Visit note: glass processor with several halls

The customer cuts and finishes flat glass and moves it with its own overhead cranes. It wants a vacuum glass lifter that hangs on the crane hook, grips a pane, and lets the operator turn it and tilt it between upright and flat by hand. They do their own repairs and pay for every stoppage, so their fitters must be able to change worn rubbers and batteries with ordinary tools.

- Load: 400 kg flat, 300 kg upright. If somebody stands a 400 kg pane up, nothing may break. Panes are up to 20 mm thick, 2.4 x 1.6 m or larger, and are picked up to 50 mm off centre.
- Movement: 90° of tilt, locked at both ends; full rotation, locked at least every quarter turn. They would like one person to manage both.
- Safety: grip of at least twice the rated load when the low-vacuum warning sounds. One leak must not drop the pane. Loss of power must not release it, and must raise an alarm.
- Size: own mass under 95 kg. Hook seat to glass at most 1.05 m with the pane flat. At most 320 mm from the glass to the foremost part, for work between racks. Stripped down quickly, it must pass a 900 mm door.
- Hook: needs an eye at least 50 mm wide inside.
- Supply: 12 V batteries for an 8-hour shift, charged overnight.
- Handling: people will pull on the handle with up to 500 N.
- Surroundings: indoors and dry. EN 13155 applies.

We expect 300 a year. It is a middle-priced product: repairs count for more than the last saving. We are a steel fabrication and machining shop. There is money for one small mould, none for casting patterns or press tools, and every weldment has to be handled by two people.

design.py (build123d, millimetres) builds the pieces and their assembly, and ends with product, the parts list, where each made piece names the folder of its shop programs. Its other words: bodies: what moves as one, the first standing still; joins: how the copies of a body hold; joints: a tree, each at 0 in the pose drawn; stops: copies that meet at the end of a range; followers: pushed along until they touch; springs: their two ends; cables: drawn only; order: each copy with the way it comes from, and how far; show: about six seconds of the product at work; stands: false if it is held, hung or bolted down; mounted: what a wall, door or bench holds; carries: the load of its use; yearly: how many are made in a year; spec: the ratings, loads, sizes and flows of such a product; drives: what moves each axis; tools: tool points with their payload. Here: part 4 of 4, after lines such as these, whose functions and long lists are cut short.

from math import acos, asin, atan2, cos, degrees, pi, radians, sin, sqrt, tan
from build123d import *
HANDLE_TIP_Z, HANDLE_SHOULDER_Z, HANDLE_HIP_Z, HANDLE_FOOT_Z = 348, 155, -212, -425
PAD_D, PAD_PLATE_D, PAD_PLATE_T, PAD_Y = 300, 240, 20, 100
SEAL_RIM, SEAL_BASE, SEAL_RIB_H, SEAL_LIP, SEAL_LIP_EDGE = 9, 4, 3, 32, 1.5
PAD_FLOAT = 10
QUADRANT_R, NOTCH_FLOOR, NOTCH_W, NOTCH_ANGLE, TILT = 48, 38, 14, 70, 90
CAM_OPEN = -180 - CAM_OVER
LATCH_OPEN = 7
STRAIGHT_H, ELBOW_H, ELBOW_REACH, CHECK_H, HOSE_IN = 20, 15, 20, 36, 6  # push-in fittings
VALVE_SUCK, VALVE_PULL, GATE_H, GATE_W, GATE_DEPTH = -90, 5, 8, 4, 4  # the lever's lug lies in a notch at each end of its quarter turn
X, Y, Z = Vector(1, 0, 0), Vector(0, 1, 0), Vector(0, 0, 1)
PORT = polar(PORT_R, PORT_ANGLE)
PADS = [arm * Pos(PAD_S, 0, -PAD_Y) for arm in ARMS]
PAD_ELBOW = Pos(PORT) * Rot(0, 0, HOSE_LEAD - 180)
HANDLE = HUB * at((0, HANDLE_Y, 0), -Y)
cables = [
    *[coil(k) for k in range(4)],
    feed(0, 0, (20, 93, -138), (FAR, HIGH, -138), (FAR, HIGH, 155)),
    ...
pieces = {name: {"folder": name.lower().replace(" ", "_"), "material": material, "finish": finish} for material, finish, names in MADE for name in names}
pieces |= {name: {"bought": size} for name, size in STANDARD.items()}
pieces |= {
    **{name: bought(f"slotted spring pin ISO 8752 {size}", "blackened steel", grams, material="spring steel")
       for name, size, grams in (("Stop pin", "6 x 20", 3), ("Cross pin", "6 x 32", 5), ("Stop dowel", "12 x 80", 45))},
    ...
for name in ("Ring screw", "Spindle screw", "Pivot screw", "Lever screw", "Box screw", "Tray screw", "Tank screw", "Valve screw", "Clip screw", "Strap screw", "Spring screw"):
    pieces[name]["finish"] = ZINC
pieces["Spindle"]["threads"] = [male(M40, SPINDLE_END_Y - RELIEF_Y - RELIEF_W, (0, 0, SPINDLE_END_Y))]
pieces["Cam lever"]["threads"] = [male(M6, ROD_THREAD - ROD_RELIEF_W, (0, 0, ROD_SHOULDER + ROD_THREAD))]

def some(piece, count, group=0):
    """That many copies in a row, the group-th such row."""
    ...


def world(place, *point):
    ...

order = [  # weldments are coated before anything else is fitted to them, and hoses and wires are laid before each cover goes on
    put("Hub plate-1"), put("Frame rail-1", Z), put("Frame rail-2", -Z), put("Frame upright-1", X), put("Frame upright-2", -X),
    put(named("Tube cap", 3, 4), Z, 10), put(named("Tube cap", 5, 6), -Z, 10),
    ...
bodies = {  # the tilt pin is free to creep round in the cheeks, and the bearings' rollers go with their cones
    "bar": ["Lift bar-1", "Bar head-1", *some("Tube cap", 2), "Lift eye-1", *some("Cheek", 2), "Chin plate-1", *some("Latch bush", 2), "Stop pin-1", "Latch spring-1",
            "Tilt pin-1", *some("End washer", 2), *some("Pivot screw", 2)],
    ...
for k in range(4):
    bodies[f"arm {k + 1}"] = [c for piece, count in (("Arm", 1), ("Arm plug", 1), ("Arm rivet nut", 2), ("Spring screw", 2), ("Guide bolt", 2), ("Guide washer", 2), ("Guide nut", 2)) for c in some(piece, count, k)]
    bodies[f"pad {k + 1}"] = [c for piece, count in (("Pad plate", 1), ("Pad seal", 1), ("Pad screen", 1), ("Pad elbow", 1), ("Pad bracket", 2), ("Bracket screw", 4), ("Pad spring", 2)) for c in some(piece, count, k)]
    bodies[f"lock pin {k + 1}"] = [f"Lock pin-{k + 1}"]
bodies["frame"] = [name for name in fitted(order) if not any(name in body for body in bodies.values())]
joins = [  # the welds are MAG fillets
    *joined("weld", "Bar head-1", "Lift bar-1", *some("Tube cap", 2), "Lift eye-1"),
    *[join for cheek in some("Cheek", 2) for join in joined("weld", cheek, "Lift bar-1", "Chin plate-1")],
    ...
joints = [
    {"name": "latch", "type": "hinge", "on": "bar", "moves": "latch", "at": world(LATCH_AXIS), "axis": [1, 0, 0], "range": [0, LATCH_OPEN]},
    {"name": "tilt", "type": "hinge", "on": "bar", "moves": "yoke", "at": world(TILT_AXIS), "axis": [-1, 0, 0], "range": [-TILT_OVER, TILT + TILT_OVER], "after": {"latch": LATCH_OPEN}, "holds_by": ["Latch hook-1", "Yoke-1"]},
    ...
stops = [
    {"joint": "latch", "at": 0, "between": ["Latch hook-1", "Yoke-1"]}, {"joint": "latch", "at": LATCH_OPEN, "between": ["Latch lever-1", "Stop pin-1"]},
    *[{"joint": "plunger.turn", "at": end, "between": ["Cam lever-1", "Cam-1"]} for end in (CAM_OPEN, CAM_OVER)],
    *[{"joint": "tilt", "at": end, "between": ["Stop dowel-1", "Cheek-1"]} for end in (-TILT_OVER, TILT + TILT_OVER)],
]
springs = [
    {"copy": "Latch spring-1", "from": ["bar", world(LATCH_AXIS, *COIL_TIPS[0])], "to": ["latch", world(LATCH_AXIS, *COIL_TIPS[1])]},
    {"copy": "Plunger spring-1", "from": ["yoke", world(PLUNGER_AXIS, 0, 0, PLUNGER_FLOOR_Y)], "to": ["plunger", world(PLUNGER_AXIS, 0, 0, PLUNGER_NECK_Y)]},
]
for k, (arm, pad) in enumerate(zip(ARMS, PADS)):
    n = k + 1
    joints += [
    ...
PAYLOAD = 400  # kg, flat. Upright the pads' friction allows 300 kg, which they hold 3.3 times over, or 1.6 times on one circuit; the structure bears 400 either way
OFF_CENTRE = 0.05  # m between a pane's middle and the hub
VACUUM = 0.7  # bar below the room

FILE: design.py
product = {
    "name": "Vacuum glass lifter",
    "yearly": 300,
    "pieces": pieces,
    "bodies": bodies,
    "joins": joins,
    "joints": joints,
    "stops": stops,
    "followers": [{"joint": "plunger.slide", "between": ["Cam lever-1", "Cam-1"], "toward": -1}],
    "springs": springs,
    "cables": cables,
    "order": order,
    "drives": [],  # every axis is moved by hand; the only motor is the vacuum pump's
    "tools": [{"on": f"Pad seal-{k + 1}", "at": world(pad, 0, 0, -SEAL_LIP), "payload_kg": PAYLOAD / 4} for k, pad in enumerate(PADS)],
    "carries": [{"on": some("Pad plate", 4), "newtons": PAYLOAD * 9.81}],
    "stands": False,
    "mounted": ["Lift eye-1"],  # it hangs on the crane's hook, where it is free to swing and swivel
    "show": [
        {"move": {"valve.slide": VALVE_PULL, **{f"pad {n}": PAD_FLOAT for n in range(1, 5)}}, "seconds": 0.3},
        {"move": {"valve.turn": VALVE_SUCK}, "seconds": 0.3},
        {"move": {"valve.slide": 0, **{f"pad {n}": 0 for n in range(1, 5)}}, "seconds": 0.3},
        {"move": {"plunger.turn": CAM_OPEN}, "seconds": 0.4},
        {"move": {"rotation": 180}, "seconds": 2},
        {"move": {"plunger.turn": 0}, "seconds": 0.4},
        {"move": {"latch": LATCH_OPEN}, "seconds": 0.2},
        {"move": {"tilt": TILT}, "seconds": 1.8},
        {"move": {"latch": 0}, "seconds": 0.2},
        {"move": {"valve.slide": VALVE_PULL}, "seconds": 0.2},
        {"move": {"valve.turn": 0}, "seconds": 0.3},
        {"move": {"valve.slide": 0}, "seconds": 0.1},
    ],
    "spec": {
        "grams": 85000,
        "volts": 12,
        "watts": 60,
        "loads": [  # a hand's full force, and a pane's torque on the plunger; its weight, which loads the latch, stands under "carries"
            {"on": "Handle-1", "newtons": 500, "way": [0, -1, 0], "at": world(HANDLE, 0, HANDLE_FOOT_Z, 0)},
            {"joint": "latch", "newtons": 250},
            {"joint": "rotation", "newton_metres": round(PAYLOAD * 9.81 * OFF_CENTRE)},
        ],
        # each pad's port, whose screen has seven holes of this bore; the way on to the pump runs through hoses and bought units
        "flows": [{"of": "air", "bar": VACUUM, "in": world(pad, *(PORT - Z * (PAD_PLATE_T + 2))), "out": world(pad * PAD_ELBOW, ELBOW_REACH - 2, 0, ELBOW_H), "bore": 2} for pad in PADS],
    },
}
